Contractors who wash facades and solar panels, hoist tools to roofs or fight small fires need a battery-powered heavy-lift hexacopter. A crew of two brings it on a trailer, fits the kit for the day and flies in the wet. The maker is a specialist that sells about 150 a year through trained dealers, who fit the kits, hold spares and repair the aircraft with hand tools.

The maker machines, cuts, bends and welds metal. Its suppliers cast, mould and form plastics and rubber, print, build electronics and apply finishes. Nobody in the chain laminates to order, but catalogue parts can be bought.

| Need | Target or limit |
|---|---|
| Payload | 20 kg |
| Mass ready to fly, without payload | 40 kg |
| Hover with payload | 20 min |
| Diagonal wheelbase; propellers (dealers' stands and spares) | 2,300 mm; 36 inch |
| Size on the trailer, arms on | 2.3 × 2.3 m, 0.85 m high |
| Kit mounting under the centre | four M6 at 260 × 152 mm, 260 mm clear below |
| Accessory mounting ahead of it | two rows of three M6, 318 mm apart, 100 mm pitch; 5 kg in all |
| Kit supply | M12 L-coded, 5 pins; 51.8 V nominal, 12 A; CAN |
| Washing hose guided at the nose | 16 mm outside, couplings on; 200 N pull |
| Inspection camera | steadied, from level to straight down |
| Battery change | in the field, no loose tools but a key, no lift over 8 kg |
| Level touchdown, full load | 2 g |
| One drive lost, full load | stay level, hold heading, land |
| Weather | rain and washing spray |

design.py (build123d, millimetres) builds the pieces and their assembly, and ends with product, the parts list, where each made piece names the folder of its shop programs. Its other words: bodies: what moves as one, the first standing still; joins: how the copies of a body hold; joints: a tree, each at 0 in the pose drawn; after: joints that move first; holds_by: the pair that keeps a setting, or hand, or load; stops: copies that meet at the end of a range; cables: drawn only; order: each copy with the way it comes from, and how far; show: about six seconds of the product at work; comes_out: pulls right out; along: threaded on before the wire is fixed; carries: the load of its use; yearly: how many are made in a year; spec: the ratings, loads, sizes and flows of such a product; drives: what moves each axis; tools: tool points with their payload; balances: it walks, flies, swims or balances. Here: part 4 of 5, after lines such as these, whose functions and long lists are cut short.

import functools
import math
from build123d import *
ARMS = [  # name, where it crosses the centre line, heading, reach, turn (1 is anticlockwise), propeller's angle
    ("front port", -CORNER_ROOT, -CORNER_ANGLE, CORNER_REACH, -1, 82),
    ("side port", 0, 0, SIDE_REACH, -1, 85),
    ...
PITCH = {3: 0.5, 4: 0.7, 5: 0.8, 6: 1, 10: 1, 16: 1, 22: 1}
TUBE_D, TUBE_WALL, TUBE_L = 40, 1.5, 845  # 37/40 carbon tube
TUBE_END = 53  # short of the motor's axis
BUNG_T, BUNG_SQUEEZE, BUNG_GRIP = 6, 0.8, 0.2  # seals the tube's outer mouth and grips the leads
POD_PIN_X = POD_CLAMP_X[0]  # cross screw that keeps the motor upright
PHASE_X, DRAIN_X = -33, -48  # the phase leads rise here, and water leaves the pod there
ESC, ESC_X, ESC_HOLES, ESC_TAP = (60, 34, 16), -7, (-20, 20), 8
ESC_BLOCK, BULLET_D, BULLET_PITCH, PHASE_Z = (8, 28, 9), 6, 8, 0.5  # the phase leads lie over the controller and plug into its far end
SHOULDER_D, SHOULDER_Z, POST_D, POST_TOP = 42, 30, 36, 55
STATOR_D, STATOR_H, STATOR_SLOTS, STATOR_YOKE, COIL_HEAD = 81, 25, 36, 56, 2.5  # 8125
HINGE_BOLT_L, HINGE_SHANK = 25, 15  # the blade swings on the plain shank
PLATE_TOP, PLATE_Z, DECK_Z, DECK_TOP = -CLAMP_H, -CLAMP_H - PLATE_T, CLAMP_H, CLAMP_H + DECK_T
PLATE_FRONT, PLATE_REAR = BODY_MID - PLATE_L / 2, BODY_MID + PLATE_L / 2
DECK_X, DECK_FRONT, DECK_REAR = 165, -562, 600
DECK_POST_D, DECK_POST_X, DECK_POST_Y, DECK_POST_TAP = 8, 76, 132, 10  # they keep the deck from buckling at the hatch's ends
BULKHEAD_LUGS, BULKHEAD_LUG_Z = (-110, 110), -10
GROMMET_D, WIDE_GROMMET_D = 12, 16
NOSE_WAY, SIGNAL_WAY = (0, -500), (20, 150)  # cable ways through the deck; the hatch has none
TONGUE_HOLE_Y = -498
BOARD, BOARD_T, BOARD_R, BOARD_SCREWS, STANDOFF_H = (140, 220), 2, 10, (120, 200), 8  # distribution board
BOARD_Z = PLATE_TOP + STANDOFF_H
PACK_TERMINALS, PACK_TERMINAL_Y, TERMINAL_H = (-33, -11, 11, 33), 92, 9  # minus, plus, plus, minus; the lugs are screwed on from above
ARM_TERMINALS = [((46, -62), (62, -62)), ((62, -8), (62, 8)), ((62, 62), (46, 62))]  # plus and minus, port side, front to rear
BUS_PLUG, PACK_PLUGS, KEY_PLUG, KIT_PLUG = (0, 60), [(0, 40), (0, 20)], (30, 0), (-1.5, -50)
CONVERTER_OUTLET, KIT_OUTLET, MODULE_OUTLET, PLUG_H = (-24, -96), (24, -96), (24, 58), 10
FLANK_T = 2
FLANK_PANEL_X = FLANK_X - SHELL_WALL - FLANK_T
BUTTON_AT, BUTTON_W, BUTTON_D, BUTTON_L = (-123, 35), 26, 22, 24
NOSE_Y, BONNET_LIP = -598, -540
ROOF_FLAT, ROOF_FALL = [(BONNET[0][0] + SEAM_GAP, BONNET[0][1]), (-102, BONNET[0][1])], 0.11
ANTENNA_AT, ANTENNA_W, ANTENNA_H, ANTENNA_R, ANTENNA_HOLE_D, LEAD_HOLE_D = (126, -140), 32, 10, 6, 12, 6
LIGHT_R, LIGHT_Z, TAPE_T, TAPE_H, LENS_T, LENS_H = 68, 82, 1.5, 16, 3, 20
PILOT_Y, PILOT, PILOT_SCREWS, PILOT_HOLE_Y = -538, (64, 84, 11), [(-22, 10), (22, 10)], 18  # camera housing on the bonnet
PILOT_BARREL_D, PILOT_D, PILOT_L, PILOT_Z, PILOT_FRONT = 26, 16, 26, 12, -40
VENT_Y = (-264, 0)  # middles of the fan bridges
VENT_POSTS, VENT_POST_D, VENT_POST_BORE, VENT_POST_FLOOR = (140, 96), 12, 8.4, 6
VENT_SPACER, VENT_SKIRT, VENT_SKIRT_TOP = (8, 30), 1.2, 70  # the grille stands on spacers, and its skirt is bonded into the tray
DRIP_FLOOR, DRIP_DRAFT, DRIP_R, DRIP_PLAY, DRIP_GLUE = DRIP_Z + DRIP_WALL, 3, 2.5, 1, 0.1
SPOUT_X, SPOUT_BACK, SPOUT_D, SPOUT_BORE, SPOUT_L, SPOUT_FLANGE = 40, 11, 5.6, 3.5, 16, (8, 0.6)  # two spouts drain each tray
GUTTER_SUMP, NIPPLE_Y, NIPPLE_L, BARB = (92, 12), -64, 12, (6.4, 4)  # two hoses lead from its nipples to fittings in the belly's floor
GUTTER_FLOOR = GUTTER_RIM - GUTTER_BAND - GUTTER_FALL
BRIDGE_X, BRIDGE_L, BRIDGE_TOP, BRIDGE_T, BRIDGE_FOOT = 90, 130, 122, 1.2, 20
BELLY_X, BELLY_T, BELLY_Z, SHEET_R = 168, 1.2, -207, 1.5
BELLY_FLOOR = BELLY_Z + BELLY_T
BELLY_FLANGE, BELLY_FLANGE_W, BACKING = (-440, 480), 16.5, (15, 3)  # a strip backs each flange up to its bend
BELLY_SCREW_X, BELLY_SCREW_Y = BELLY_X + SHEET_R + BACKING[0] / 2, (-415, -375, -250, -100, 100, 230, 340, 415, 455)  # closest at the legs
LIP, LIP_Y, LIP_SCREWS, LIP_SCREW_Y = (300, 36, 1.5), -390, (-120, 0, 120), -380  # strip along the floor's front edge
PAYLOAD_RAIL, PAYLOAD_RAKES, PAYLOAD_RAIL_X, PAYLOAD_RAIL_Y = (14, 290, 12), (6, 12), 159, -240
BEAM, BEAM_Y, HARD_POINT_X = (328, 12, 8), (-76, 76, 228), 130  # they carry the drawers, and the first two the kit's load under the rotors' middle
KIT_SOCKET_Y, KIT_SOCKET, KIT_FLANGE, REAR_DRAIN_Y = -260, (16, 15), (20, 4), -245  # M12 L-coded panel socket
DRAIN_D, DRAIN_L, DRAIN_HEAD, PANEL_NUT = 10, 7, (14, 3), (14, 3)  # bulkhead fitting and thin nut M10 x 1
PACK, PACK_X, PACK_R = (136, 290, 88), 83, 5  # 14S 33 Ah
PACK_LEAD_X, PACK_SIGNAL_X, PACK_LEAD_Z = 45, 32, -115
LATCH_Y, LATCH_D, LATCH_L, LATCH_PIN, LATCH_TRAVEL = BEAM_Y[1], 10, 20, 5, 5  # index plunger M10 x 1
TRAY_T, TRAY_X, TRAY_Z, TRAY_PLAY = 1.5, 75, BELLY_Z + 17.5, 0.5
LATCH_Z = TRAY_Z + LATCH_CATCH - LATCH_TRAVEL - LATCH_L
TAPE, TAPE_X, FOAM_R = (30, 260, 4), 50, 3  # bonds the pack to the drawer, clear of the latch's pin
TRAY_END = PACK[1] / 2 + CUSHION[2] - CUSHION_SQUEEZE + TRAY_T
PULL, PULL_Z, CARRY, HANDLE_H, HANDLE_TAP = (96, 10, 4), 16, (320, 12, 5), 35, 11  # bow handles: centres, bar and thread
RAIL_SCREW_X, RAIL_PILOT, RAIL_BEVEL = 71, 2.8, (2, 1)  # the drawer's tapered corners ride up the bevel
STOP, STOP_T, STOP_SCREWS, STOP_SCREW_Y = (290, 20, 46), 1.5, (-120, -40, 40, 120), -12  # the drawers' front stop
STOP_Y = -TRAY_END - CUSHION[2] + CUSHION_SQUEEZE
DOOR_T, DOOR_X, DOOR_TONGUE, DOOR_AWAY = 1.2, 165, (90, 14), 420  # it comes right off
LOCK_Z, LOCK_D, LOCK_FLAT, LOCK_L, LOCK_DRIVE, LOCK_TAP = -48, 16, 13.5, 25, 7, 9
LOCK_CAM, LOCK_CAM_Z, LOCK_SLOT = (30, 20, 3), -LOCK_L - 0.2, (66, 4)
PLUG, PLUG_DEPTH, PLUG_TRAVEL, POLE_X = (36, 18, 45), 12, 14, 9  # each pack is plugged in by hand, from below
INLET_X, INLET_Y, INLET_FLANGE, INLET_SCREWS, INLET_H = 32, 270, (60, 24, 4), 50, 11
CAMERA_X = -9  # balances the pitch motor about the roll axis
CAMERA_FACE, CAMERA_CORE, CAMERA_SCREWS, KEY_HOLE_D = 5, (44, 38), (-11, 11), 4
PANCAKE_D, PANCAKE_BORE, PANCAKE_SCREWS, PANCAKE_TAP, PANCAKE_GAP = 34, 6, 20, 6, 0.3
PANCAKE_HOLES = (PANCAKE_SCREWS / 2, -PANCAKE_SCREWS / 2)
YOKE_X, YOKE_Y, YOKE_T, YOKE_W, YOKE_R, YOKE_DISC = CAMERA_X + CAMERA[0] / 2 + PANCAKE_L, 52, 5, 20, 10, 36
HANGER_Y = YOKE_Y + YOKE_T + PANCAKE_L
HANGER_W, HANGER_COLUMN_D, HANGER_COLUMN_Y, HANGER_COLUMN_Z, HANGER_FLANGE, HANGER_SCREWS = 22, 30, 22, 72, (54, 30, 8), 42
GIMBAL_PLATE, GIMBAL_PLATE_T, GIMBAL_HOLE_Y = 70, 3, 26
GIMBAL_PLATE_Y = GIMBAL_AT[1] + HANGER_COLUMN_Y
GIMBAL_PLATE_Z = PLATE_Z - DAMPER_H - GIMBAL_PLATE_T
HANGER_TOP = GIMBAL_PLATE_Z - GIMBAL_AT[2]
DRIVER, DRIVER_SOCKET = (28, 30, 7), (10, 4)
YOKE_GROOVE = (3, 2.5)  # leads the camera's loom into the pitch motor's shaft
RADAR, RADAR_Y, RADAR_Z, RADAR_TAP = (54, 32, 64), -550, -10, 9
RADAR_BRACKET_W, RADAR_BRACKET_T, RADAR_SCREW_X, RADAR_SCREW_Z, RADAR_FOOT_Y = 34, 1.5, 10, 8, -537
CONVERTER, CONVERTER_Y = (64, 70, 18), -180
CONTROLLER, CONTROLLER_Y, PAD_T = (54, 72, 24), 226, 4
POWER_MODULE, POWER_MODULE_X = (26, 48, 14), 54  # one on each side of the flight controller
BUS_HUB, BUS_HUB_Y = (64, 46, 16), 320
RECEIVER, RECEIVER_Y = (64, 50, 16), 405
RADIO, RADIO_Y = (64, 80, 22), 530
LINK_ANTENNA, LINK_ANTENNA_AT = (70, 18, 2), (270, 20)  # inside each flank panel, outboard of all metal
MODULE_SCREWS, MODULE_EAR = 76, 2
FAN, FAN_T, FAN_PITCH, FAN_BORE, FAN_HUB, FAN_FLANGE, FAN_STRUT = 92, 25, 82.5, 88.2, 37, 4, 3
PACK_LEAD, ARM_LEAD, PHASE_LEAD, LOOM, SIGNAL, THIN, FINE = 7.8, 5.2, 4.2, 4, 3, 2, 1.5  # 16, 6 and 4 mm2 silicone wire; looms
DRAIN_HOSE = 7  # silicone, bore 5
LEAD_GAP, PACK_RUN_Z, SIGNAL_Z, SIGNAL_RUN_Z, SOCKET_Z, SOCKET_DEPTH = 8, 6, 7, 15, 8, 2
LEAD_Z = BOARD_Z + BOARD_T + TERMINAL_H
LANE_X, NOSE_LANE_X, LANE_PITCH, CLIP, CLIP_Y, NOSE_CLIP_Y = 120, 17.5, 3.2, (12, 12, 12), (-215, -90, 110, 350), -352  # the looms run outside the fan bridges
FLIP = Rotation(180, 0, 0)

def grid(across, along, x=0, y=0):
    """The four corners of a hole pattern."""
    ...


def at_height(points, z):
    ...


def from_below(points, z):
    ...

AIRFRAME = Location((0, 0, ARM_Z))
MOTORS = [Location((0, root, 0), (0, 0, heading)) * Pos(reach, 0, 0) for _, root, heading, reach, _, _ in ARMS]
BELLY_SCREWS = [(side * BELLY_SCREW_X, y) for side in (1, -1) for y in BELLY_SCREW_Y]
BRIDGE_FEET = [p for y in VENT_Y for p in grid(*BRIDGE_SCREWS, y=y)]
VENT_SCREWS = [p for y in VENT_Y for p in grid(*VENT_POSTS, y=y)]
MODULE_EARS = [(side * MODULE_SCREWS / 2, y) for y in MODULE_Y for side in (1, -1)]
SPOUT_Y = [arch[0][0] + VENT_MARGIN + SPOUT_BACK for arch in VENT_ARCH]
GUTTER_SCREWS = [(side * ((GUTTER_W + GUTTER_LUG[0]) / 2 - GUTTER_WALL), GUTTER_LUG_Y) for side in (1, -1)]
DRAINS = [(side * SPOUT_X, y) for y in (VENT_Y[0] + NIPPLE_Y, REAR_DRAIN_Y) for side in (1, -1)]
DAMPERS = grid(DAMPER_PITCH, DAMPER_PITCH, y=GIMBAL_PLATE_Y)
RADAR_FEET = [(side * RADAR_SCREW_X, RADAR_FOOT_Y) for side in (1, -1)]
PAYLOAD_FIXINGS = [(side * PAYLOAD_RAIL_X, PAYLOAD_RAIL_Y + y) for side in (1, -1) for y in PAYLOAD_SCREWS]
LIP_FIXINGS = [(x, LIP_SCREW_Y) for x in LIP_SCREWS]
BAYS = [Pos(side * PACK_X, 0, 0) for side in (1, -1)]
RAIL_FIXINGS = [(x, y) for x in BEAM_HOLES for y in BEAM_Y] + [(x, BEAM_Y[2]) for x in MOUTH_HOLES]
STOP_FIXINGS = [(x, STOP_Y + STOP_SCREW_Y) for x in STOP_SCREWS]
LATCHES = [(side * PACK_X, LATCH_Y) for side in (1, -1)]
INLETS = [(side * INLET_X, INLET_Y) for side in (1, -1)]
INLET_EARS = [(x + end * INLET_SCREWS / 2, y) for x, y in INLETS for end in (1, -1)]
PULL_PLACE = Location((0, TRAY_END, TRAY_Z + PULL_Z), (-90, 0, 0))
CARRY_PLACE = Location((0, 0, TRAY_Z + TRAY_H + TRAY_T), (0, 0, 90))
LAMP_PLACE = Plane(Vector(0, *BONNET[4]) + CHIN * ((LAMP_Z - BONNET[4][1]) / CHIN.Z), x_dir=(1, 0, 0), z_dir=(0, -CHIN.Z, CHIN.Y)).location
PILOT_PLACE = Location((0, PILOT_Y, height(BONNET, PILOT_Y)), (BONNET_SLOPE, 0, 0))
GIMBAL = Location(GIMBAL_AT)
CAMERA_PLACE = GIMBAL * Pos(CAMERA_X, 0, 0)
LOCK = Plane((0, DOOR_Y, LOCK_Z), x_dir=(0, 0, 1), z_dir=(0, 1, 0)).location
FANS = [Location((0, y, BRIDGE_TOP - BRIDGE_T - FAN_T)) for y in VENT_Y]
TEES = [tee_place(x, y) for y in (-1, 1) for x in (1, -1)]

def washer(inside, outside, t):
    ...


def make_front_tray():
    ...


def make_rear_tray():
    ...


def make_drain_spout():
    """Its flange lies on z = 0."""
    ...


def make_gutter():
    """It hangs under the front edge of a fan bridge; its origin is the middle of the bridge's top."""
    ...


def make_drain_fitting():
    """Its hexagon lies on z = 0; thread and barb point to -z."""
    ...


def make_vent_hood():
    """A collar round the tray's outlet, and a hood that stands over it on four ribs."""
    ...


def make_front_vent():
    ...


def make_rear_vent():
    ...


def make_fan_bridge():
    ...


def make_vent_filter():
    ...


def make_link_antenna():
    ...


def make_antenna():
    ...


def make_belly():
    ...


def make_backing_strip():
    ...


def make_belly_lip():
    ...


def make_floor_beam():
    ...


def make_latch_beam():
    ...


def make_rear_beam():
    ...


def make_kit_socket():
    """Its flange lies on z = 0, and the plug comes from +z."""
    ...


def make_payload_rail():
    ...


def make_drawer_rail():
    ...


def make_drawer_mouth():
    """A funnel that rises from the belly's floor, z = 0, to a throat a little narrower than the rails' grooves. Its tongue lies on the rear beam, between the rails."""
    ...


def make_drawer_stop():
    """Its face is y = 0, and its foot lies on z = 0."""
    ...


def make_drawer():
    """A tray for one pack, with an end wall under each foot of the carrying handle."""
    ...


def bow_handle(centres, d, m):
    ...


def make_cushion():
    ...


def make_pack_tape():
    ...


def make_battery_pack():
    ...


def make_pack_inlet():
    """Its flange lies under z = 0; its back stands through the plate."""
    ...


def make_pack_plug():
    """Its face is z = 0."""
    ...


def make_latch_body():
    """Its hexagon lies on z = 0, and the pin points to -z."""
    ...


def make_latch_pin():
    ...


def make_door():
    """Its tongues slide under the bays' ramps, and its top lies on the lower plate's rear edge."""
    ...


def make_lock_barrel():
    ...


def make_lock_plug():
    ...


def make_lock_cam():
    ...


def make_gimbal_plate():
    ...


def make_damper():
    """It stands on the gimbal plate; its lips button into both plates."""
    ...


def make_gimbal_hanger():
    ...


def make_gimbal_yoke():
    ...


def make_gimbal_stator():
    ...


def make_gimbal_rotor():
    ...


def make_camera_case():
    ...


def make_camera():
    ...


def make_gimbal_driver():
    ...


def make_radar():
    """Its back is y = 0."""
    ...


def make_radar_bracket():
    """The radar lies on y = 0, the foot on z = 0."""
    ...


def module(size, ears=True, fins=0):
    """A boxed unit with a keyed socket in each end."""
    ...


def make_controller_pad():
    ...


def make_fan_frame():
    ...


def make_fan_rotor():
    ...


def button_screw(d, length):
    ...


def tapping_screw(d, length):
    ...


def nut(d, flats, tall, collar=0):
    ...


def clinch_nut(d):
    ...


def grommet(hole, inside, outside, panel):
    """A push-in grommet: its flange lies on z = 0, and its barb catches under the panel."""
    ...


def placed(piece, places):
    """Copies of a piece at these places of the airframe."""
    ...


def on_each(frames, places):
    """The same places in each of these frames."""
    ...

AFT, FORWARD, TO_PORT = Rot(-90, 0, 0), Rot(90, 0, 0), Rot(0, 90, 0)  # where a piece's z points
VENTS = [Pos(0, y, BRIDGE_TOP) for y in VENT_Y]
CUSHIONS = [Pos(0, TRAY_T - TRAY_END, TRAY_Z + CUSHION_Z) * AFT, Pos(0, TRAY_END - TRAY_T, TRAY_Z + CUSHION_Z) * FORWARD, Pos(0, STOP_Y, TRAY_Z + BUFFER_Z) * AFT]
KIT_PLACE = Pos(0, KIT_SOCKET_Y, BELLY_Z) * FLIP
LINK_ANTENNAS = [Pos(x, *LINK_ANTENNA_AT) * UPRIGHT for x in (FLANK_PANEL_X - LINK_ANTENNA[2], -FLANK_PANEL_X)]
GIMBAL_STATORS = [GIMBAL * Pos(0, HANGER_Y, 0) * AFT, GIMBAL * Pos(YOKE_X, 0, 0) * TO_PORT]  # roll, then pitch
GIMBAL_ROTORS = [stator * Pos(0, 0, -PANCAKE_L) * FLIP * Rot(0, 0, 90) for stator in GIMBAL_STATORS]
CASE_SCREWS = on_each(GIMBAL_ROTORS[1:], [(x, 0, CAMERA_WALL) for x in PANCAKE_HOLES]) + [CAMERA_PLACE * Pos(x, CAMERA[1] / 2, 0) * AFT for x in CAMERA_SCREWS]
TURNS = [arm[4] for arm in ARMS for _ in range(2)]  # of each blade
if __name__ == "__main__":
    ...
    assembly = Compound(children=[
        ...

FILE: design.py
        *placed(make_antenna(), [(side * ANTENNA_AT[0], ANTENNA_AT[1], ROOF_FLAT[0][1]) for side in (1, -1)]),  # Antenna
        *placed(make_link_antenna(), LINK_ANTENNAS),  # Link antenna
        AIRFRAME * VENTS[0] * make_front_vent(),  # Front vent-1
        AIRFRAME * VENTS[1] * make_rear_vent(),  # Rear vent-1
        AIRFRAME * VENTS[0] * make_front_tray(),  # Front tray-1
        AIRFRAME * VENTS[1] * make_rear_tray(),  # Rear tray-1
        *placed(make_vent_hood(), VENTS),  # Vent hood
        *placed(make_drain_spout(), [(side * SPOUT_X, y, BRIDGE_TOP + DRIP_FLOOR) for y in SPOUT_Y for side in (1, -1)]),  # Drain spout
        *placed(washer(4.3, *VENT_SPACER), at_height(VENT_SCREWS, BRIDGE_TOP)),  # Vent spacer
        *placed(button_screw(4, 40), at_height(VENT_SCREWS, BRIDGE_TOP + VENT_SPACER[1] + VENT_POST_FLOOR)),  # Vent screw
        *placed(make_fan_bridge(), [(0, y, DECK_TOP) for y in VENT_Y]),  # Fan bridge
        *placed(clinch_nut(4), from_below(VENT_SCREWS, BRIDGE_TOP - BRIDGE_T)),  # Vent nut
        *placed(button_screw(4, 8), at_height(BRIDGE_FEET, DECK_TOP + BRIDGE_T)),  # Bridge screw
        *placed(make_fan_frame(), FANS),  # Fan frame
        *placed(make_fan_rotor(), FANS),  # Fan rotor
        *placed(tapping_screw(5.5, 9.5), on_each(VENTS, at_height(grid(FAN_PITCH, FAN_PITCH), 0))),  # Fan screw
        *placed(make_vent_filter(), VENTS),  # Vent filter
        *placed(make_gutter(), VENTS),  # Gutter
        *placed(tapping_screw(2.9, 9.5), on_each(VENTS, at_height(GUTTER_SCREWS, 0))),  # Gutter screw

        AIRFRAME * make_belly(),  # Belly-1
        *placed(make_backing_strip(), [(side * BELLY_SCREW_X, 0, PLATE_Z - BELLY_T - BACKING[1]) for side in (1, -1)]),  # Backing strip
        *placed(clinch_nut(4), from_below(BELLY_SCREWS, PLATE_Z - BELLY_T - BACKING[1])),  # Belly nut
        *placed(button_screw(4, 10), at_height(BELLY_SCREWS, PLATE_TOP)),  # Belly screw
        *placed(button_screw(4, 8), [Pos(x, PLATE_FRONT - BELLY_T, BULKHEAD_LUG_Z) * FORWARD for x in BULKHEAD_LUGS]),  # Flap screw
        *placed(make_payload_rail(), [(x, PAYLOAD_RAIL_Y, BELLY_Z) for x in (PAYLOAD_RAIL_X, -PAYLOAD_RAIL_X)]),  # Payload rail
        *placed(button_screw(4, 12), at_height(PAYLOAD_FIXINGS, BELLY_FLOOR)),  # Payload rail screw
        AIRFRAME * Pos(0, LIP_Y, BELLY_Z - LIP[2]) * make_belly_lip(),  # Belly lip-1
        *placed(clinch_nut(3), at_height(LIP_FIXINGS, BELLY_FLOOR)),  # Lip nut
        *placed(button_screw(3, 6), from_below(LIP_FIXINGS, BELLY_Z - LIP[2])),  # Lip screw
        *placed(make_drain_fitting(), from_below(DRAINS, BELLY_Z)),  # Drain fitting
        *placed(nut(DRAIN_D, *PANEL_NUT), at_height(DRAINS, BELLY_FLOOR)),  # Drain nut
        AIRFRAME * KIT_PLACE * make_kit_socket(),  # Payload socket-1
        AIRFRAME * Pos(0, KIT_SOCKET_Y, BELLY_FLOOR) * nut(KIT_SOCKET[0], 19, 3),  # Payload socket nut-1
        AIRFRAME * Pos(0, BEAM_Y[0], BELLY_FLOOR) * make_floor_beam(),  # Floor beam-1
        AIRFRAME * Pos(0, LATCH_Y, BELLY_FLOOR) * make_latch_beam(),  # Latch beam-1
        AIRFRAME * Pos(0, BEAM_Y[2], BELLY_FLOOR) * make_rear_beam(),  # Rear beam-1
        *placed(make_drawer_rail(), on_each(BAYS, [Location((side * RAIL_SCREW_X, BEAM_Y[1], BELLY_FLOOR + BEAM[2]), (0, 0, turn)) for side, turn in ((1, 0), (-1, 180))])),  # Drawer rail
        *placed(make_drawer_mouth(), on_each(BAYS, [(0, 0, BELLY_FLOOR)])),  # Drawer mouth
        *placed(tapping_screw(3.5, 16), from_below(RAIL_FIXINGS, BELLY_Z)),  # Drawer rail screw
        *placed(make_latch_body(), from_below(LATCHES, LATCH_Z)),  # Latch body
        *placed(make_latch_pin(), from_below(LATCHES, LATCH_Z)),  # Latch pin
        *placed(nut(LATCH_D, *PANEL_NUT), from_below(LATCHES, BELLY_Z)),  # Latch nut
        AIRFRAME * Pos(0, STOP_Y, BELLY_FLOOR) * make_drawer_stop(),  # Drawer stop-1
        *placed(clinch_nut(3), at_height(STOP_FIXINGS, BELLY_FLOOR + STOP_T)),  # Stop nut
        *placed(button_screw(3, 6), from_below(STOP_FIXINGS, BELLY_Z)),  # Stop screw
        *placed(make_drawer(), BAYS),  # Drawer
        *placed(make_cushion(), on_each(BAYS, CUSHIONS)),  # Cushion
        *placed(make_pack_tape(), on_each(BAYS, [(side * TAPE_X, 0, TRAY_Z + TRAY_T) for side in (1, -1)])),  # Pack tape
        *placed(make_battery_pack(), on_each(BAYS, [(0, 0, TRAY_Z + TRAY_T + TAPE[2])])),  # Battery pack
        *placed(bow_handle(*PULL), on_each(BAYS, [PULL_PLACE])),  # Drawer handle
        *placed(button_screw(4, 10), on_each(on_each(BAYS, [PULL_PLACE]), from_below([(side * PULL[0] / 2, 0) for side in (1, -1)], -TRAY_T))),  # Handle screw
        *placed(bow_handle(*CARRY), on_each(BAYS, [CARRY_PLACE])),  # Carrying handle
        *placed(button_screw(5, 10), on_each(on_each(BAYS, [CARRY_PLACE]), from_below([(side * CARRY[0] / 2, 0) for side in (1, -1)], -TRAY_T))),  # Carrying screw
        *placed(make_pack_inlet(), at_height(INLETS, PLATE_Z)),  # Pack inlet
        *placed(make_pack_plug(), at_height(INLETS, PLATE_Z - INLET_FLANGE[2])),  # Pack plug
        *placed(button_screw(3, 8), from_below(INLET_EARS, PLATE_Z - INLET_FLANGE[2])),  # Inlet screw
        AIRFRAME * make_door(),  # Door-1
        AIRFRAME * LOCK * make_lock_barrel(),  # Lock barrel-1
        AIRFRAME * LOCK * make_lock_plug(),  # Lock plug-1
        AIRFRAME * LOCK * Pos(0, 0, -DOOR_T) * FLIP * nut(LOCK_D, 19, 2.5),  # Lock nut-1
        AIRFRAME * LOCK * Pos(0, 0, LOCK_CAM_Z) * FLIP * make_lock_cam(),  # Lock cam-1
        AIRFRAME * LOCK * Pos(0, 0, LOCK_CAM_Z - LOCK_CAM[2]) * FLIP * button_screw(5, 8),  # Cam screw-1

        AIRFRAME * Pos(0, RADAR_Y, PLATE_TOP) * make_radar_bracket(),  # Radar bracket-1
        AIRFRAME * Pos(0, RADAR_Y, RADAR_Z) * make_radar(),  # Radar-1
        *placed(button_screw(3, 8), [Pos(x, RADAR_Y + RADAR_BRACKET_T, RADAR_SCREW_Z) * AFT for x, _ in RADAR_FEET]),  # Radar screw
        *placed(button_screw(3, 6), at_height(RADAR_FEET, PLATE_TOP + RADAR_BRACKET_T)),  # Radar bracket screw
        AIRFRAME * Pos(0, GIMBAL_PLATE_Y, GIMBAL_PLATE_Z) * make_gimbal_plate(),  # Gimbal plate-1
        *placed(make_damper(), at_height(DAMPERS, GIMBAL_PLATE_Z + GIMBAL_PLATE_T)),  # Damper
        AIRFRAME * Pos(0, GIMBAL_PLATE_Y, GIMBAL_PLATE_Z + GIMBAL_PLATE_T) * make_gimbal_driver(),  # Gimbal driver-1
        AIRFRAME * GIMBAL * make_gimbal_hanger(),  # Gimbal hanger-1
        *placed(tapping_screw(2.9, 9.5), [(side * HANGER_SCREWS / 2, GIMBAL_PLATE_Y, GIMBAL_PLATE_Z + GIMBAL_PLATE_T) for side in (1, -1)]),  # Hanger screw
        AIRFRAME * Pos(0, GIMBAL_PLATE_Y + GIMBAL_HOLE_Y, GIMBAL_PLATE_Z + GIMBAL_PLATE_T) * grommet(GROMMET_D, 8, 16, GIMBAL_PLATE_T),  # Gimbal grommet-1
        *placed(make_gimbal_stator(), GIMBAL_STATORS),  # Gimbal stator
        *placed(make_gimbal_rotor(), GIMBAL_ROTORS),  # Gimbal rotor
        AIRFRAME * GIMBAL * make_gimbal_yoke(),  # Gimbal yoke-1
        *placed(button_screw(3, 10), on_each([GIMBAL_STATORS[0], GIMBAL_ROTORS[0], GIMBAL_STATORS[1]], [(x, 0, YOKE_T) for x in PANCAKE_HOLES])),  # Gimbal screw
        AIRFRAME * CAMERA_PLACE * make_camera_case(),  # Camera case-1
        AIRFRAME * CAMERA_PLACE * make_camera(),  # Camera-1
        *placed(button_screw(3, 8), CASE_SCREWS),  # Case screw

        AIRFRAME * Pos(0, CONVERTER_Y, DECK_TOP) * module(CONVERTER, fins=7),  # Converter-1
        AIRFRAME * Pos(0, CONTROLLER_Y, DECK_TOP) * make_controller_pad(),  # Controller pad-1
        AIRFRAME * Pos(0, CONTROLLER_Y, DECK_TOP + PAD_T) * module(CONTROLLER, ears=False),  # Flight controller-1
        *placed(module(POWER_MODULE, ears=False), [(side * POWER_MODULE_X, CONTROLLER_Y, DECK_TOP) for side in (1, -1)]),  # Power module
        AIRFRAME * Pos(0, BUS_HUB_Y, DECK_TOP) * module(BUS_HUB),  # Bus hub-1
        AIRFRAME * Pos(0, RECEIVER_Y, DECK_TOP) * module(RECEIVER),  # Satellite receiver-1
        AIRFRAME * Pos(0, RADIO_Y, DECK_TOP) * module(RADIO, fins=7),  # Radio-1
        *placed(button_screw(3, 8), at_height(MODULE_EARS, DECK_TOP + MODULE_EAR)),  # Module screw
    ])


# ================================================================ Product
UP, DOWN, AHEAD, ASTERN, PORT, STARBOARD = [0, 0, 1], [0, 0, -1], [0, -1, 0], [0, 1, 0], [1, 0, 0], [-1, 0, 0]
SIX = range(len(ARMS))
BLADES = [f"{'Anticlockwise' if turn > 0 else 'Clockwise'} blade-{TURNS[:i + 1].count(turn)}" for i, turn in enumerate(TURNS)]
ROTORS = [f"{arm[0]} rotor" for arm in ARMS]
FOLDS = [f"{arm[0]} blade {k}" for arm in ARMS for k in (1, 2)]
FAN_NAMES = ["front fan", "rear fan"]
BAY_NAMES = ["port", "starboard"]


def copies(name, count=1, k=0):
    """The names of the k-th run of so many copies."""
    return [f"{name}-{k * count + i + 1}" for i in range(count)]


def point(place):
    """A place of the airframe, from the floor."""
    return [round(v, 2) for v in (AIRFRAME * (place if isinstance(place, Location) else Location(place))).position]


def way(place, direction=UP):
    return [round(v, 5) for v in (place * Pos(*direction)).position - place.position]


def made(folder, material, finish, **more):
    return {"folder": folder, "material": material, "finish": finish, **more}


def bought(name, finish, material, grams, **more):
    return {"bought": name, "finish": finish, "material": material, "grams": grams, **more}


def thread(d, start, end, male=False, pitch=None):
    return {"male": male, "d": d, "pitch": pitch or PITCH[d], "from": list(start), "to": list(end)}


def joined(how, names, host):
    return [[name, host, how] for name in names]


def put(names, source, travel=40):
    return {"put": [names] if isinstance(names, str) else names, "from": source, "travel": travel}


def group(name, *steps):
    first, *rest = steps
    return {"group": name, "steps": [{"put": [first]}, *rest]}


def cable(d, finish, corners, frame=Location(), body="frame"):
    """A lead along these corners, each rounded to a good three diameters; body may name one for each leg."""
    corners = [Vector(point(frame * Pos(*corner))) for corner in corners]
    ways = [(b - a).normalized() for a, b in zip(corners, corners[1:])]
    bodies = [body] * len(ways) if isinstance(body, str) else body
    through = [(bodies[0], corners[0], ways[0])]
    for corner, into, out, before, after in zip(corners[1:], ways, ways[1:], bodies, bodies[1:]):
        tangent = 3.2 * d * math.tan(math.radians(into.get_angle(out) / 2))
        through += [(before, corner - into * tangent, into), (after, corner + out * tangent, out)]
    through.append((bodies[-1], corners[-1], ways[-1]))
    return {"d": d, "finish": finish, "through": [[name, [round(v, 2) for v in at], [round(v, 4) for v in along]] for name, at, along in through]}


def signal_way(side, dx, front):
    """A lead's way up through a deck grommet and aft, in its front or its rear row."""
    x, y = side * (SIGNAL_WAY[0] + dx), SIGNAL_WAY[1] + (-1.7 if front else 1.7)
    return [(x, y, SIGNAL_RUN_Z), (x, y, DECK_TOP + (18 if front else 12))]


def to_controller(side, dx, front):
    """From the grommet into the flight controller's front socket."""
    x, y, z = side * (12 + dx), CONTROLLER_Y - CONTROLLER[1] / 2, DECK_TOP + PAD_T + SOCKET_Z + (1.7 if front else -1.7)
    return [*signal_way(side, dx, front), (x, y - 10, z), (x, y + SOCKET_DEPTH, z)]


def arm_cables(k):
    """From a pod: two supply leads to the board, the throttle lead to the flight controller, and the motor's three phase leads."""
    port, side = (k, 1) if k < 3 else (5 - k, -1)
    face, sockets = ESC_X - ESC[0] / 2, ESC_X + ESC[0] / 2 - 1 - ESC_BLOCK[0] + SOCKET_DEPTH
    in_arm = lambda x, y, z: tuple((MOTORS[k] * Pos(x, side * y, z)).position)

    def turn_at(start, x, z):
        """Where a lead that leaves the tube in line reaches this x."""
        x0, y0, _ = start
        return side * x, y0 if port == 1 else y0 - math.copysign(abs(x0) - x, y0), z

    supply = []
    for (x, y), across_tube, finish in zip(ARM_TERMINALS[port], (-LEAD_GAP, LEAD_GAP), (RED, BLACK)):
        start = in_arm(face, across_tube, LEAD_Z)
        supply.append(cable(ARM_LEAD, finish, [start, *[turn_at(start, x, LEAD_Z)] * (port != 1), (side * x, y, LEAD_Z)]))
    dx, front = [(-LANE_PITCH, True), (0, True), (LANE_PITCH / 2, False)][port]
    in_tube = [in_arm(face, 0, LEAD_Z), in_arm(-TUBE_END - BUNG_T - 5, 0, LEAD_Z), in_arm(POD_PIN_X + 12, -LEAD_GAP, SIGNAL_Z), in_arm(-TUBE_END - TUBE_L - 10, -LEAD_GAP, SIGNAL_Z)]
    throttle = cable(SIGNAL, BLACK, [*in_tube, turn_at(in_tube[-1], SIGNAL_WAY[0] + dx, SIGNAL_RUN_Z), *to_controller(side, dx, front)])
    bundle = [(PHASE_X - 2.2, -2.2), (PHASE_X + 1.6, 0), (PHASE_X - 2.2, 2.2)]
    phases = [cable(PHASE_LEAD, BLACK, [(x, y, SHOULDER_Z - COIL_HEAD), (x, y, PHASE_Z), (ESC_X + 8, i * BULLET_PITCH, PHASE_Z), (sockets, i * BULLET_PITCH, PHASE_Z)], MOTORS[k])
              for (x, y), i in zip(bundle, (-1, 0, 1))]
    return [*supply, throttle, *phases]


def pack_cables(k):
    """A pack's two leads and its monitor lead to the plug, and the same three from the inlet to the board."""
    side, name, leads = 1 - 2 * k, BAY_NAMES[k], []
    plug, back, board = PLATE_Z - INLET_FLANGE[2] - PLUG[2], PLATE_Z + INLET_H, BOARD_Z + BOARD_T
    for d, finish, exit_x, pole in ((PACK_LEAD, RED, PACK_LEAD_X, POLE_X), (SIGNAL, BLACK, PACK_SIGNAL_X, 0), (PACK_LEAD, BLACK, -PACK_LEAD_X, -POLE_X)):
        x0, x1 = side * PACK_X + exit_x, side * INLET_X + pole
        leads.append(cable(d, finish, [(x0, PACK[1] / 2, PACK_LEAD_Z), (x0, TRAY_END + 25, PACK_LEAD_Z), (x1, INLET_Y - 40, PACK_LEAD_Z), (x1, INLET_Y, PACK_LEAD_Z), (x1, INLET_Y, plug)],
                           body=[f"{name} drawer"] * 2 + [f"{name} plug"] * 2))
        rise = [(x1, INLET_Y, back), (x1, INLET_Y, PACK_RUN_Z)]
        if pole:
            terminal, level = (side * PACK_TERMINALS[2], PACK_RUN_Z - 3) if finish == RED else (side * PACK_TERMINALS[3], PACK_RUN_Z - 12)  # plus passes over minus
            crossing = [(x1, INLET_Y - 32, PACK_RUN_Z), (x1, INLET_Y - 55, level), (terminal, SIGNAL_WAY[1] + 15, level)]
            leads.append(cable(d, finish, [*rise, *crossing, (terminal, PACK_TERMINAL_Y + 22, LEAD_Z), (terminal, PACK_TERMINAL_Y, LEAD_Z)]))
        else:
            between = side * (PACK_TERMINALS[2] + PACK_TERMINALS[3]) / 2
            leads.append(cable(d, finish, [*rise, (x1, INLET_Y - 30, PACK_RUN_Z + 3), (between, SIGNAL_WAY[1] + 10, PACK_RUN_Z + 3), (between, PACK_TERMINAL_Y - 10, PACK_RUN_Z),
                                           (*PACK_PLUGS[k], PACK_RUN_Z), (*PACK_PLUGS[k], board + PLUG_H)]))
    return leads


def board_cables():
    """From the board's sockets to the converter, the power modules, the flight controller, the button and the payload socket."""
    plugs, z, window = BOARD_Z + BOARD_T + PLUG_H, DECK_TOP + SOCKET_Z, REAR_DRAIN_Y + 5
    up = lambda socket, to: [(*socket, plugs), (*socket, to)]
    module_y, tail, bus = CONTROLLER_Y - POWER_MODULE[1] / 2, BELLY_Z + KIT_SOCKET[1], to_controller(1, -LANE_PITCH / 2, False)
    return [
        cable(SIGNAL, RED, [*up(CONVERTER_OUTLET, PACK_RUN_Z), (0, window, PACK_RUN_Z), (0, window, z), (0, CONVERTER_Y - CONVERTER[1] / 2 + SOCKET_DEPTH, z)]),
        *[cable(SIGNAL, RED, [*up((side * MODULE_OUTLET[0], MODULE_OUTLET[1]), SIGNAL_RUN_Z), *signal_way(side, LANE_PITCH, True), (side * POWER_MODULE_X, module_y - 16, z),
                              (side * POWER_MODULE_X, module_y + SOCKET_DEPTH, z)]) for side in (1, -1)],
        cable(SIGNAL, BLACK, [*up(BUS_PLUG, SIGNAL_RUN_Z - 4), (SIGNAL_WAY[0] - LANE_PITCH / 2, PACK_TERMINAL_Y + 20, SIGNAL_RUN_Z - 4),
                              (*bus[0][:2], SIGNAL_RUN_Z - 4), *bus[1:]]),
        cable(SIGNAL, BLACK, [*up(KEY_PLUG, 20), (70, -50, 20), (175, BUTTON_AT[0], 20), (200, *BUTTON_AT), (FLANK_PANEL_X + FLANK_T - BUTTON_L, *BUTTON_AT)]),
        cable(LOOM, RED, [*up(KIT_OUTLET, PACK_RUN_Z), (4, KIT_SOCKET_Y, PACK_RUN_Z), (4, KIT_SOCKET_Y, tail)]),
        cable(SIGNAL, BLACK, [*up(KIT_PLUG, PACK_RUN_Z - 4), (12, -DECK_POST_Y, PACK_RUN_Z - 4), (-2, KIT_SOCKET_Y, PACK_RUN_Z - 4), (-2, KIT_SOCKET_Y, tail)]),
    ]


def drain_hoses():
    """From the gutters' nipples, through the windows of deck and plate, to the fittings in the belly's floor; they stay on when the covers come off."""
    top, out, fall, (front, rear) = BRIDGE_TOP + GUTTER_FLOOR - NIPPLE_L, BELLY_Z + DRAIN_L + NIPPLE_L, (57, 46), (y + NIPPLE_Y for y in VENT_Y)
    return [cable(DRAIN_HOSE, BLACK, corners) for x in (SPOUT_X, -SPOUT_X) for corners in (
        [(x, front, top), (x, front, out)], [(x, rear, top), (x, rear, fall[0]), (x, REAR_DRAIN_Y, fall[1]), (x, REAR_DRAIN_Y, out)])]


def deck_cables():
    """The looms between the units on the deck, and from these to fans, lights, sensors, antennas and the gimbal's driver."""
    z, nose_hole = DECK_TOP + SOCKET_Z, NOSE_WAY[1]
    ends = lambda size, y: (y - size[1] / 2 + SOCKET_DEPTH, y + size[1] / 2 - SOCKET_DEPTH)
    converter, controller, hub, receiver, radio = ends(CONVERTER, CONVERTER_Y), ends(CONTROLLER, CONTROLLER_Y), ends(BUS_HUB, BUS_HUB_Y), ends(RECEIVER, RECEIVER_Y), ends(RADIO, RADIO_Y)
    lane = lambda x0, y0, turn, x: [(x0, y0, z), (x0, y0 + turn, z), (x, y0 + turn, z)]
    fan, socket = BRIDGE_TOP - BRIDGE_T - FAN_T, GIMBAL_PLATE_Z + GIMBAL_PLATE_T + DRIVER[2] - SOCKET_DEPTH
    on_bonnet = lambda place: tuple((PILOT_PLACE * place).position)
    module_rear, link_x, over = ends(POWER_MODULE, CONTROLLER_Y)[1], FLANK_PANEL_X - LINK_ANTENNA[2], z + 7
    return [
        *[cable(SIGNAL, RED, [(side * (POWER_MODULE_X - 2), module_rear, z), (side * (POWER_MODULE_X - 2), controller[1] + 14, z), (side * 16, controller[1] + 14, z + PAD_T),
                              (side * 16, controller[1], z + PAD_T)]) for side in (1, -1)],
        *[cable(SIGNAL, RED, [*lane(side * (POWER_MODULE_X + 2), module_rear, 34, side * 16), (side * 16, hub[0], z)]) for side in (1, -1)],
        cable(SIGNAL, BLACK, [(0, controller[1], z + PAD_T), (0, controller[1] + 12, z + PAD_T), (0, hub[0] - 12, z), (0, hub[0], z)]),
        cable(SIGNAL, BLACK, [(0, hub[1], z), (0, receiver[0], z)]),
        cable(SIGNAL, BLACK, [*lane(18, hub[1], 14, POWER_MODULE_X), *lane(10, radio[0], -30, POWER_MODULE_X)[::-1]]),
        cable(THIN, BLACK, [(-12, converter[0], z), (-12, VENT_Y[0] + FAN / 2 - 6, z), (-12, VENT_Y[0] + FAN / 2 - 2, fan)]),
        cable(THIN, BLACK, [(-18, converter[1], z), (-18, VENT_Y[1] - FAN / 2 + 2, z), (-18, VENT_Y[1] - FAN / 2 + 2, fan)]),
        cable(THIN, BLACK, [(NOSE_LANE_X - LANE_PITCH, converter[0], z), (NOSE_LANE_X - LANE_PITCH, nose_hole + 100, z), (0, NOSE_Y + 40, LIGHT_Z), (0, NOSE_Y, LIGHT_Z)]),
        cable(THIN, BLACK, [(NOSE_LANE_X, converter[0], z), (NOSE_LANE_X, nose_hole + 90, z), tuple((LAMP_PLACE * Pos(0, 0, -24)).position), tuple(LAMP_PLACE.position)]),
        cable(SIGNAL, BLACK, [*lane(-18, hub[1], 22, LANE_PITCH - LANE_X), (LANE_PITCH - LANE_X, nose_hole + 90, z), (0, nose_hole + 24, z + 12), (0, nose_hole - 3, z + 8),
                              (0, nose_hole - 3, RADAR_Z), (0, RADAR_Y, RADAR_Z)]),
        cable(SIGNAL, BLACK, [*lane(20, radio[0], -16, LANE_X), (LANE_X, nose_hole + 50, z), (26, TONGUE_HOLE_Y, z + 8), (2, TONGUE_HOLE_Y, z + 8), (2, TONGUE_HOLE_Y, socket)]),
        cable(SIGNAL, RED, [(-NOSE_LANE_X - LANE_PITCH, converter[0], z), (-NOSE_LANE_X - LANE_PITCH, nose_hole + 90, z), (-26, TONGUE_HOLE_Y, z + 8),
                            (-2, TONGUE_HOLE_Y, z + 8), (-2, TONGUE_HOLE_Y, socket)]),
        cable(THIN, BLACK, [*lane(-18, radio[0], -16, -LANE_X - LANE_PITCH), (-LANE_X - LANE_PITCH, nose_hole + 60, z), on_bonnet(Pos(0, PILOT_HOLE_Y, -30)),
                            on_bonnet(Pos(0, PILOT_HOLE_Y, 5)), on_bonnet(Pos(0, PILOT_FRONT + PILOT_L, 5))]),
        *[cable(SIGNAL, BLACK, [(side * ANTENNA_AT[0], ANTENNA_AT[1], ROOF_FLAT[0][1]), (side * ANTENNA_AT[0], ANTENNA_AT[1], over), (side * ANTENNA_AT[0], receiver[0] - 14, over),
                                (side * 40, receiver[0] - 14, over), (side * 10, receiver[0] - 14, z), (side * 10, receiver[0], z)]) for side in (1, -1)],
        *[cable(THIN, BLACK, [*lane(side * 12, radio[1], 12, side * 60), (side * DECK_X, RECEIVER_Y, over), (side * (link_x - 20), *LINK_ANTENNA_AT), (side * link_x, *LINK_ANTENNA_AT)])
          for side in (1, -1)],
    ]

def gimbal_cables():
    """From the driver: the roll motor's loom, and through its hollow shaft those of the pitch motor and the camera."""
    top, hole, behind, beside = HANGER_TOP + GIMBAL_PLATE_T + DRIVER[2] / 2, HANGER_COLUMN_Y + GIMBAL_HOLE_Y + 0.8, HANGER_Y + 12, HANGER_Y - 4
    inner_x, inner_y, groove = YOKE_X - 6.5, YOKE_Y - 6.5, YOKE_X + YOKE_GROOVE[1] / 2
    down = lambda x: [(x, HANGER_COLUMN_Y + DRIVER[1] / 2 - SOCKET_DEPTH, top), (x, hole, top), (x, hole, 62)]
    through_shaft = lambda x, z: [*down(x), (x, behind, 24), (x, behind, z), (x, inner_y, z)]
    return [
        cable(THIN, BLACK, [*down(THIN + 0.2), (THIN + 0.2, beside, 50), (HANGER_W, beside, 30), (HANGER_W + 6, beside, 0), (PANCAKE_D / 2, beside, 0)], GIMBAL),
        cable(THIN, BLACK, [*through_shaft(0, -1), (inner_x, inner_y, -1), (inner_x, PANCAKE_D / 2, -1)], GIMBAL, ["frame"] * 5 + ["yoke"] * 2),
        cable(FINE, BLACK, [*through_shaft(-1.8, 1), (inner_x + 2, inner_y, 1), (groove, YOKE_Y / 2, 0), (groove, 0, 0), (CAMERA_X + CAMERA_CORE[0] / 2, 0, 0)], GIMBAL, ["frame"] * 5 + ["yoke"] * 3 + ["camera"]),
    ]


def rotor_copies(k):
    counts = {"Bell": 1, "Magnet ring": 1, "Motor shaft": 1, "Shaft spacer": 1, "Bearing spacer": 1, "Shaft retainer": 1, "Retainer screw": 1, "Bearing inner ring": 2, "Hub": 1, "Hub plate": 1,
              "Propeller screw": 4, "Blade washer": 4, "Blade bolt": 2, "Blade nut": 2}
    return [name for piece, count in counts.items() for name in copies(piece, count, k)]


def drive_steps(k):
    """A motor is built and set on its pod, with the controller under it. The shaft is pressed into the bell first, and slides through the bearings by hand."""
    one, bearing = lambda name: f"{name}-{k + 1}", lambda i: [f"Bearing outer ring-{2 * k + i}", f"Bearing inner ring-{2 * k + i}"]
    return [
        group(one("bell"), one("Bell"), put(one("Motor shaft"), UP, 60), put(one("Shaft spacer"), DOWN, 45)),
        group(one("motor"), one("Motor base"), put(one("Motor grommet"), UP), put(bearing(1), DOWN), put(one("Bearing spacer"), UP), put(one("Wave washer"), UP), put(bearing(2), UP),
              put([one("Stator"), one("Magnet ring")], UP), put("@" + one("bell"), UP, 60), put(one("Shaft retainer"), DOWN), put(one("Retainer screw"), DOWN)),
        group(one("pod"), one("Pod"), put(one("Speed controller"), UP), put(copies("Controller screw", 2, k), DOWN), put("@" + one("motor"), UP),
              put(copies("Motor screw", 4, k), DOWN))]


def arm_steps(k):
    """An arm is built and wired on the bench. It goes in through the shell, leads first, while the board still lies open."""
    one, outward, inward, (root, tip) = lambda name: f"{name}-{k + 1}", way(MOTORS[k], PORT), way(MOTORS[k], STARBOARD), copies("Bolt sleeve", 2, k)
    return [*drive_steps(k),
            group(one("arm"), one("Arm tube"), put(root, inward, 60), put(tip, outward, 60), put(one("Tube bush"), inward), put(one("Tube bung"), outward),
                  put("@" + one("pod"), DOWN, 120), put(one("Pod cap"), UP), put(one("Pod cross screw"), DOWN, 60), put(copies("Pod screw", 4, k), DOWN)),
            put("@" + one("arm"), outward, 300), put(one("Root cap"), UP), put(one("Cross bolt"), UP, 60)]


def drawer_copies(k):
    return [*[f"{name}-{k + 1}" for name in ("Drawer", "Battery pack", "Drawer handle", "Carrying handle")], *copies("Cushion", 3, k)[:2],
            *[name for piece in ("Pack tape", "Handle screw", "Carrying screw") for name in copies(piece, 2, k)]]


def drawer_steps(k):
    """A pack is bonded into its drawer, which slides into its bay. The plunger is screwed in until its bevel looks aft, and locked by its nut."""
    one, (front, rear, _) = lambda name: f"{name}-{k + 1}", copies("Cushion", 3, k)
    return [group(one("drawer"), one("Drawer"), put(one("Drawer handle"), ASTERN), put(copies("Handle screw", 2, k), AHEAD), put([*copies("Pack tape", 2, k), front, rear], UP, 100),
                  put(one("Battery pack"), UP, 100), put(one("Carrying handle"), UP), put(copies("Carrying screw", 2, k), DOWN, 20)),
            put("@" + one("drawer"), ASTERN, 800), group(one("latch"), one("Latch nut"), put([one("Latch body"), one("Latch pin")], DOWN)), put("@" + one("latch"), DOWN)]


def strip_steps(k):
    return [group(f"strip-{k + 1}", f"Backing strip-{k + 1}", put(copies("Belly nut", len(BELLY_SCREW_Y), k), DOWN, 10)), put(f"@strip-{k + 1}", DOWN)]


def propeller_steps(k):
    washers = copies("Blade washer", 4, k)
    return [group(f"propeller-{k + 1}", f"Hub-{k + 1}", put(washers[::2], UP), put(BLADES[2 * k:2 * k + 2], UP), put(washers[1::2], UP), put(f"Hub plate-{k + 1}", UP),
                  put(copies("Blade bolt", 2, k), UP), put(copies("Blade nut", 2, k), DOWN)),
            put(f"@propeller-{k + 1}", UP), put(copies("Propeller screw", 4, k), UP)]


def shell_steps(k, name, outward, inward):
    button = [put("Power button-1", outward), put("Button nut-1", inward)] if name == "Port" else []
    brackets = [group(f"bracket-{i + 1}", f"Shell bracket-{i + 1}", put(f"Bracket nut-{i + 1}", DOWN)) for i in range(3 * k, 3 * k + 3)]
    return [*brackets, group(f"{name} side", f"{name} shell-1", put(f"{name} flank-1", inward, 100), *button, put(f"Link antenna-{k + 1}", inward, 100),
                             put(["@" + bracket["group"] for bracket in brackets], inward, 100), put(f"Rim strip-{k + 1}", inward), put(f"Cover seal-{k + 1}", inward)),
            put(f"@{name} side", outward, 150)]


def tee_steps(i):
    return [put(f"Tee base-{i + 1}", way(TEES[i], DOWN)), put(f"Tee cap-{i + 1}", way(TEES[i])), put(copies("Tee screw", 2, i), way(TEES[i]))]


def tray_steps(k, end):
    """A grille goes into its cover from above, and its tray is bonded on from below."""
    return [put(f"{end} vent-1", UP, 60), group(f"tray-{k + 1}", f"{end} tray-1", put([f"Vent hood-{k + 1}", *copies("Drain spout", 2, k), *copies("Vent spacer", 4, k)], UP, 50)),
            put(f"@tray-{k + 1}", DOWN, 60)]


def bridge_steps(k):
    return [group(f"bridge-{k + 1}", f"Fan bridge-{k + 1}", put(copies("Vent nut", 4, k), DOWN), put([f"Fan frame-{k + 1}", f"Fan rotor-{k + 1}"], DOWN, 130), put(copies("Fan screw", 4, k), UP),
                  put(f"Vent filter-{k + 1}", UP), put(f"Gutter-{k + 1}", DOWN, 130), put(copies("Gutter screw", 2, k), UP)),
            put(f"@bridge-{k + 1}", UP), put(copies("Bridge screw", 4, k), UP)]


AL, AL_SHEET, SILVER, DARK, RED, BLACK = "aluminium 6061-T6", "aluminium 5052-H32", "#c9cbce paint", "#4a4a4c paint", "red rubber", "black rubber"
ANODISED, PLASTIC, GREY = "#1e1f22 anodised", "black plastic", "#77797c plastic"
MOTOR_NAME = "frameless outrunner motor 8125, stator and magnet ring, 36 slots, 42 poles, 100 rpm/V, 58.8 V, 58 A steady, 105 A peak"
FAN_NAME = "92 mm axial fan with brushless motor, 25 thick, 12 V 2.4 W"
LOCK_NAME = "keyed quarter-turn lock M16 x 25 with a square drive, sold without its cam"
LATCH_NAME = "spring-loaded index plunger M10 x 1 with rotation lock, hardened pin 5 with a lead-in bevel, travel 5"
PLUG_NAME = "keyed, latching anti-spark battery connector, plug and panel socket, 200 A steady, 330 A for 10 s, 2 poles and 4 signal pins"
KIT_SOCKET_NAME = "circular connector M12 L, 5 pins, panel, front mount, 63 V, 16 A, sealed"
PANCAKE_NAME = "gimbal motor 2808, 12 V, hollow shaft, with magnetic angle sensor"
PANCAKE_THREADS = [thread(3, (x, 0, 0), (x, 0, -PANCAKE_TAP)) for x in PANCAKE_HOLES]
STANDARD_PARTS = {
    "CLINCH M3": ["Module nut", "Hatch nut", "Lip nut", "Stop nut"],
    "CLINCH M4": ["Bulkhead foot nut", "Bulkhead head nut", "Flap nut", "Bridge nut", "Cover nut", "Bracket nut", "Vent nut", "Belly nut"],
    "ISO7380 M3x6": ["Board screw", "Radar bracket screw", "Lip screw", "Stop screw"], "ISO7380 M3x10": ["Gimbal screw"],
    "ISO7380 M3x8": ["Radar screw", "Module screw", "Hatch screw", "Case screw", "Inlet screw", "Controller screw"],
    "ISO7380 M4x8": ["Bulkhead screw", "Deck screw", "Cover screw", "Bridge screw", "Flap screw"],
    "ISO7380 M4x10": ["Socket screw", "Handle screw", "Belly screw", "Post screw"], "ISO7380 M4x12": ["Payload rail screw"], "ISO7380 M4x40": ["Vent screw"],
    "ISO7380 M5x8": ["Cam screw"], "ISO7380 M5x10": ["Carrying screw"], "ISO7380 M5x12": ["Saddle screw", "Retainer screw"],
    "ISO4762 M3x16": ["Tee screw"], "ISO4762 M4x16": ["Pod screw"], "ISO4762 M4x25": ["Motor screw"], "ISO7380 M4x25": ["Propeller screw"],
    "ISO4762 M4x50": ["Pod cross screw"], "ISO4762 M5x35": ["Leg bolt"], "ISO4762 M5x40": ["Root bolt"], "ISO4762 M5x55": ["Cross bolt"],
    "ISO7040 M5": ["Leg nut"], "ISO7040 M6": ["Blade nut"], "BEARING 6001": ["Bearing outer ring", "Bearing inner ring"],
    "TAPPING 2.9x9.5": ["Housing screw", "Hanger screw", "Gutter screw"], "TAPPING 3.5x16": ["Drawer rail screw", "Hose clamp screw"], "TAPPING 5.5x9.5": ["Fan screw"]}
IN_VIEW = ["Pod screw", "Controller screw", "Motor screw", "Pod cross screw", "Propeller screw", "Blade nut", "Tee screw", "Vent screw", "Gimbal screw", "Cover screw", "Leg bolt",
           "Leg nut", "Lip screw"]

product = {
    "name": "Heavy-lift utility hexacopter",
    "yearly": 150,
    "balances": True,  # it flies
    "pieces": {
        "Lower plate": made("lower_plate", "aluminium 7075-T6", ANODISED),
        "Deck": made("deck", AL, ANODISED),
        "Deck post": made("deck_post", AL, "aluminium"),
        "Hatch": made("hatch", AL_SHEET, ANODISED),
        "Hatch gasket": made("hatch_gasket", "foam", BLACK),
        "Bulkhead": made("bulkhead", AL_SHEET, ANODISED),
        "Distribution board": made("distribution_board", "FR4", "green plastic"),
        "Root saddle": made("root_saddle", AL, ANODISED),
        "Root cap": made("root_cap", AL, ANODISED),
        "Bolt sleeve": made("bolt_sleeve", "PA12", GREY),
        "Tube bung": made("tube_bung", "rubber EPDM", BLACK),
        "Pod": made("pod", AL, ANODISED),
        "Pod cap": made("pod_cap", AL, ANODISED),
        "Motor base": made("motor_base", AL, ANODISED),
        "Bell": made("bell", AL, ANODISED),
        "Motor shaft": made("motor_shaft", "stainless steel 420", "stainless steel"),
        "Shaft spacer": made("shaft_spacer", "stainless steel 303", "stainless steel"),
        "Bearing spacer": made("bearing_spacer", "stainless steel 303", "stainless steel"),
        "Shaft retainer": made("shaft_retainer", "stainless steel 304", "stainless steel"),
        "Hub": made("hub", "aluminium 7075-T6", ANODISED),
        "Hub plate": made("hub_plate", "aluminium 7075-T6", ANODISED),
        "Leg socket": made("leg_socket", AL, "aluminium"),
        "Skid frame": made("skid_frame", AL, ANODISED),
        "Skid sleeve": made("skid_sleeve", "foam", BLACK),
        "Brace": made("brace", AL, ANODISED),
        "Tee base": made("tee_base", AL, ANODISED),
        "Tee cap": made("tee_cap", AL, ANODISED),
        "Hose clamp": made("hose_clamp", "PA12", GREY),
        "Hose eye": made("hose_eye", "PA12", GREY),
        "Port shell": made("port_shell", "ASA", SILVER),
        "Starboard shell": made("starboard_shell", "ASA", SILVER),
        "Port flank": made("port_flank", "ASA", PLASTIC),
        "Starboard flank": made("starboard_flank", "ASA", PLASTIC),
        "Shell bracket": made("shell_bracket", AL_SHEET, "aluminium"),
        "Rim strip": made("rim_strip", "ASA", PLASTIC),
        "Cover seal": made("cover_seal", "foam", BLACK),
        "Bonnet": made("bonnet", "ASA", PLASTIC),
        "Roof": made("roof", "ASA", SILVER),
        "Tail panel": made("tail_panel", "ASA", SILVER),
        "Bonnet seal": made("seam_seal", "rubber EPDM", BLACK),
        "Tail seal": made("seam_seal", "rubber EPDM", "#c9cbce rubber"),
        "Light lens": made("light_lens", "acrylic", "#19e0e0 plastic"),
        "Camera housing": made("camera_housing", "PA12", "#3c3d40 plastic"),
        "Front vent": made("front_vent", "PA12", PLASTIC),
        "Rear vent": made("rear_vent", "PA12", PLASTIC),
        "Front tray": made("front_tray", "ASA", PLASTIC),
        "Rear tray": made("rear_tray", "ASA", PLASTIC),
        "Vent hood": made("vent_hood", "PA12", PLASTIC),
        "Gutter": made("gutter", "PA12", PLASTIC),
        "Fan bridge": made("fan_bridge", AL_SHEET, ANODISED),
        "Vent filter": made("vent_filter", "foam", BLACK),
        "Belly": made("belly", AL_SHEET, DARK),
        "Payload rail": made("payload_rail", AL, ANODISED),
        "Backing strip": made("backing_strip", AL, "aluminium"),
        "Belly lip": made("belly_lip", AL_SHEET, "aluminium"),
        "Floor beam": made("floor_beam", AL, "aluminium"),
        "Latch beam": made("latch_beam", AL, "aluminium"),
        "Rear beam": made("rear_beam", AL, "aluminium"),
        "Drawer rail": made("drawer_rail", "acetal (POM)", PLASTIC),
        "Drawer mouth": made("drawer_mouth", "PA12", GREY),
        "Drawer stop": made("drawer_stop", AL_SHEET, "aluminium"),
        "Drawer": made("drawer", AL_SHEET, ANODISED),
        "Cushion": made("cushion", "foam", BLACK),
        "Pack tape": made("pack_tape", "foam", BLACK),
        "Door": made("door", AL_SHEET, DARK),
        "Lock cam": made("lock_cam", "stainless steel 420", "stainless steel"),
        "Radar bracket": made("radar_bracket", AL_SHEET, ANODISED),
        "Gimbal plate": made("gimbal_plate", AL, ANODISED),
        "Gimbal hanger": made("gimbal_hanger", "PA12", PLASTIC),
        "Gimbal yoke": made("gimbal_yoke", "PA12", PLASTIC),
        "Camera case": made("camera_case", "PA12", "#3c3d40 plastic"),
        "Controller pad": made("controller_pad", "foam", BLACK),

        "Arm tube": bought("roll-wrapped carbon tube 37/40 x 845, cut and cross-drilled by its maker", "#1e1f22 plastic", "carbon fibre", 238),
        "Stator": bought(MOTOR_NAME, "copper", "steel", 500),
        "Magnet ring": bought(MOTOR_NAME, "steel", "steel", 190),
        "Wave washer": bought("wave spring washer for bearing 6001, 27.6 x 23 x 0.3, 40 N", "blackened steel", "spring steel", 0.43, flexible=True),
        "Speed controller": bought("potted brushless speed controller 14S 120 A, PWM input, with its supply and signal leads and three bullet sockets", ANODISED, "aluminium", 110,
                                   threads=[thread(3, (x, 0, 0), (x, 0, ESC_TAP)) for x in ESC_HOLES]),
        "Anticlockwise blade": bought("folding propeller blade 36 x 19 inch, carbon, anticlockwise", "#2c2d30 plastic", "carbon fibre", 75),
        "Clockwise blade": bought("folding propeller blade 36 x 19 inch, carbon, clockwise", "#2c2d30 plastic", "carbon fibre", 75),
        "Blade bolt": bought("button-head propeller bolt M6 x 25, plain for 15, class 10.9", "blackened steel", "steel", 6.9,
                             threads=[thread(6, (0, 0, -HINGE_SHANK), (0, 0, -HINGE_BOLT_L), True)]),
        "Blade washer": bought("PTFE friction washer 6.4 x 24 x 0.5", PLASTIC, "PTFE", 0.45),
        # Fourteen semi-solid pouch cells of 430 g; protection board, fuse, leads and wrap weigh the rest
        "Battery pack": bought("shrink-wrapped semi-solid lithium pack 14S 51.8 V 33 Ah, 165 A steady, 330 A for 10 s, with protection board, fuse, thermistor and remote switch",
                               "#303236 plastic", "plastic", 6800),
        "Pack inlet": bought(PLUG_NAME, "#d8a020 plastic", "plastic", 45),
        "Pack plug": bought(PLUG_NAME, "#d8a020 plastic", "plastic", 45),
        "Converter": bought("DC-DC converter 100 V to 12 V 8 A, five outputs, each with its own fuse", ANODISED, "aluminium", 120),
        "Power module": bought("self-adhesive avionics power module, DC-DC converter 100 V to 12 V 3 A and 5 V 3 A", ANODISED, "aluminium", 30),
        "Flight controller": bought("flight controller 5 V with two supply inputs, three inertial units, barometer, eight PWM outputs and two CAN ports", "#e07818 plastic", "plastic", 95),
        "Bus hub": bought("CAN and power hub 12 V and 5 V, two diode-isolated inputs, 8 fused ports", PLASTIC, "plastic", 45),
        "Satellite receiver": bought("dual-antenna RTK satellite receiver 5 V 2 W", ANODISED, "aluminium", 60),
        "Radio": bought("control and video radio 2.4 GHz, 12 V 8 W, with Ethernet, a camera input and two antenna sockets", ANODISED, "aluminium", 110),
        "Link antenna": bought("self-adhesive dipole antenna 2.4 GHz, 70 x 18", PLASTIC, "plastic", 4),
        "Antenna": bought("self-adhesive satellite antenna 32 x 32", "#dcdde0 plastic", "plastic", 20),
        "Pilot camera": bought("bullet camera 16 mm, 5 V 1 W", "#b9bcc0 paint", "aluminium", 14),
        "Radar": bought("obstacle radar 77 GHz, 12 V 3 W, CAN", "#3c3d40 plastic", "plastic", 110,
                        threads=[thread(3, (x, 0, RADAR_SCREW_Z - RADAR_Z), (x, -RADAR_TAP, RADAR_SCREW_Z - RADAR_Z)) for x, _ in RADAR_FEET]),
        "Light tape": bought("self-adhesive LED tape 12 V 6 W, cyan, 16 wide", "#19e0e0 plastic", "silicone", 22, flexible=True),
        "Work lamp": bought("self-adhesive sealed LED lamp 12 V 1 W, 64 x 12", "#a9aab0 plastic", "plastic", 10),
        "Payload socket": bought(KIT_SOCKET_NAME, "nickel", "brass", 21, threads=[thread(KIT_SOCKET[0], (0, 0, -KIT_SOCKET[1]), (0, 0, 0), True, 1.5)]),
        "Payload socket nut": bought("panel nut M16 x 1.5", "nickel", "brass", 2.8, threads=[thread(KIT_SOCKET[0], (0, 0, 0), (0, 0, 3), pitch=1.5)]),
        "Latch body": bought(LATCH_NAME, "blackened steel", "steel", 13, threads=[thread(LATCH_D, (0, 0, -LATCH_L), (0, 0, 0), True)]),
        "Latch pin": bought(LATCH_NAME, PLASTIC, "steel", 10),
        "Latch nut": bought("thin lock nut M10 x 1", "blackened steel", "steel", 2.1, threads=[thread(LATCH_D, (0, 0, 0), (0, 0, PANEL_NUT[1]))]),
        "Power button": bought("sealed latching push switch 22 mm, IP67, two poles, square face, 24 V 2 A", "#dcdde0 plastic", "plastic", 22, threads=[thread(BUTTON_D, (0, 0, 0), (0, 0, -12), True)]),
        "Button nut": bought("panel nut M22 x 1", "steel", "brass", 4, threads=[thread(BUTTON_D, (0, 0, 0), (0, 0, 3))]),
        "Fan frame": bought(FAN_NAME, PLASTIC, "plastic", 49.9),
        "Fan rotor": bought(FAN_NAME, PLASTIC, "plastic", 34.4),
        "Lock barrel": bought(LOCK_NAME, "chrome", "zinc", 17, threads=[thread(LOCK_D, (0, 0, 0), (0, 0, -LOCK_L), True)]),
        "Lock plug": bought(LOCK_NAME, "chrome", "zinc", 16, threads=[thread(5, (0, 0, LOCK_CAM_Z - LOCK_CAM[2] + 0.2), (0, 0, LOCK_CAM_Z - LOCK_CAM[2] + LOCK_TAP))]),
        "Lock nut": bought("cam lock's nut M16 x 1", "zinc steel", "steel", 2.2, threads=[thread(LOCK_D, (0, 0, 0), (0, 0, 2.5))]),
        "Standoff": bought("brass board spacer M3, male and female, 8 high", "brass", "brass", 1.78,
                           threads=[thread(3, (0, 0, -0.75), (0, 0, -6), True), thread(3, (0, 0, STANDOFF_H), (0, 0, STANDOFF_H - 6))]),
        **{name: bought("push-in rubber grommet, hole 12, bore 8, for 3 mm plate", BLACK, "rubber", 1) for name in ("Plate grommet", "Gimbal grommet")},
        "Drain fitting": bought("bulkhead fitting M10 x 1, with a barb for 5 mm hose", PLASTIC, "nylon", 1.3, threads=[thread(DRAIN_D, (0, 0, -DRAIN_L), (0, 0, 0), True)]),
        "Drain nut": bought("nylon panel nut M10 x 1", PLASTIC, "nylon", 0.3, threads=[thread(DRAIN_D, (0, 0, 0), (0, 0, PANEL_NUT[1]))]),
        "Drain spout": bought("flanged hose nipple for 5 mm hose, to bond in", PLASTIC, "ABS", 0.3),
        "Vent spacer": bought("round spacer for M4, 8 x 30", ANODISED, "aluminium", 2.9),
        "Motor grommet": bought("push-in rubber grommet, hole 16, bore 12, for 3 mm plate", BLACK, "rubber", 1.6),
        "Deck grommet": bought("push-in rubber grommet, hole 16, bore 12, for 2 mm plate", BLACK, "rubber", 1.44),
        "Tube bush": bought("ribbed push-in tube bush for 37/40 tube, bore 30", PLASTIC, "nylon", 4),
        "Cable clip": bought("self-adhesive cable clip 12 x 12, for three looms", PLASTIC, "nylon", 1.5),
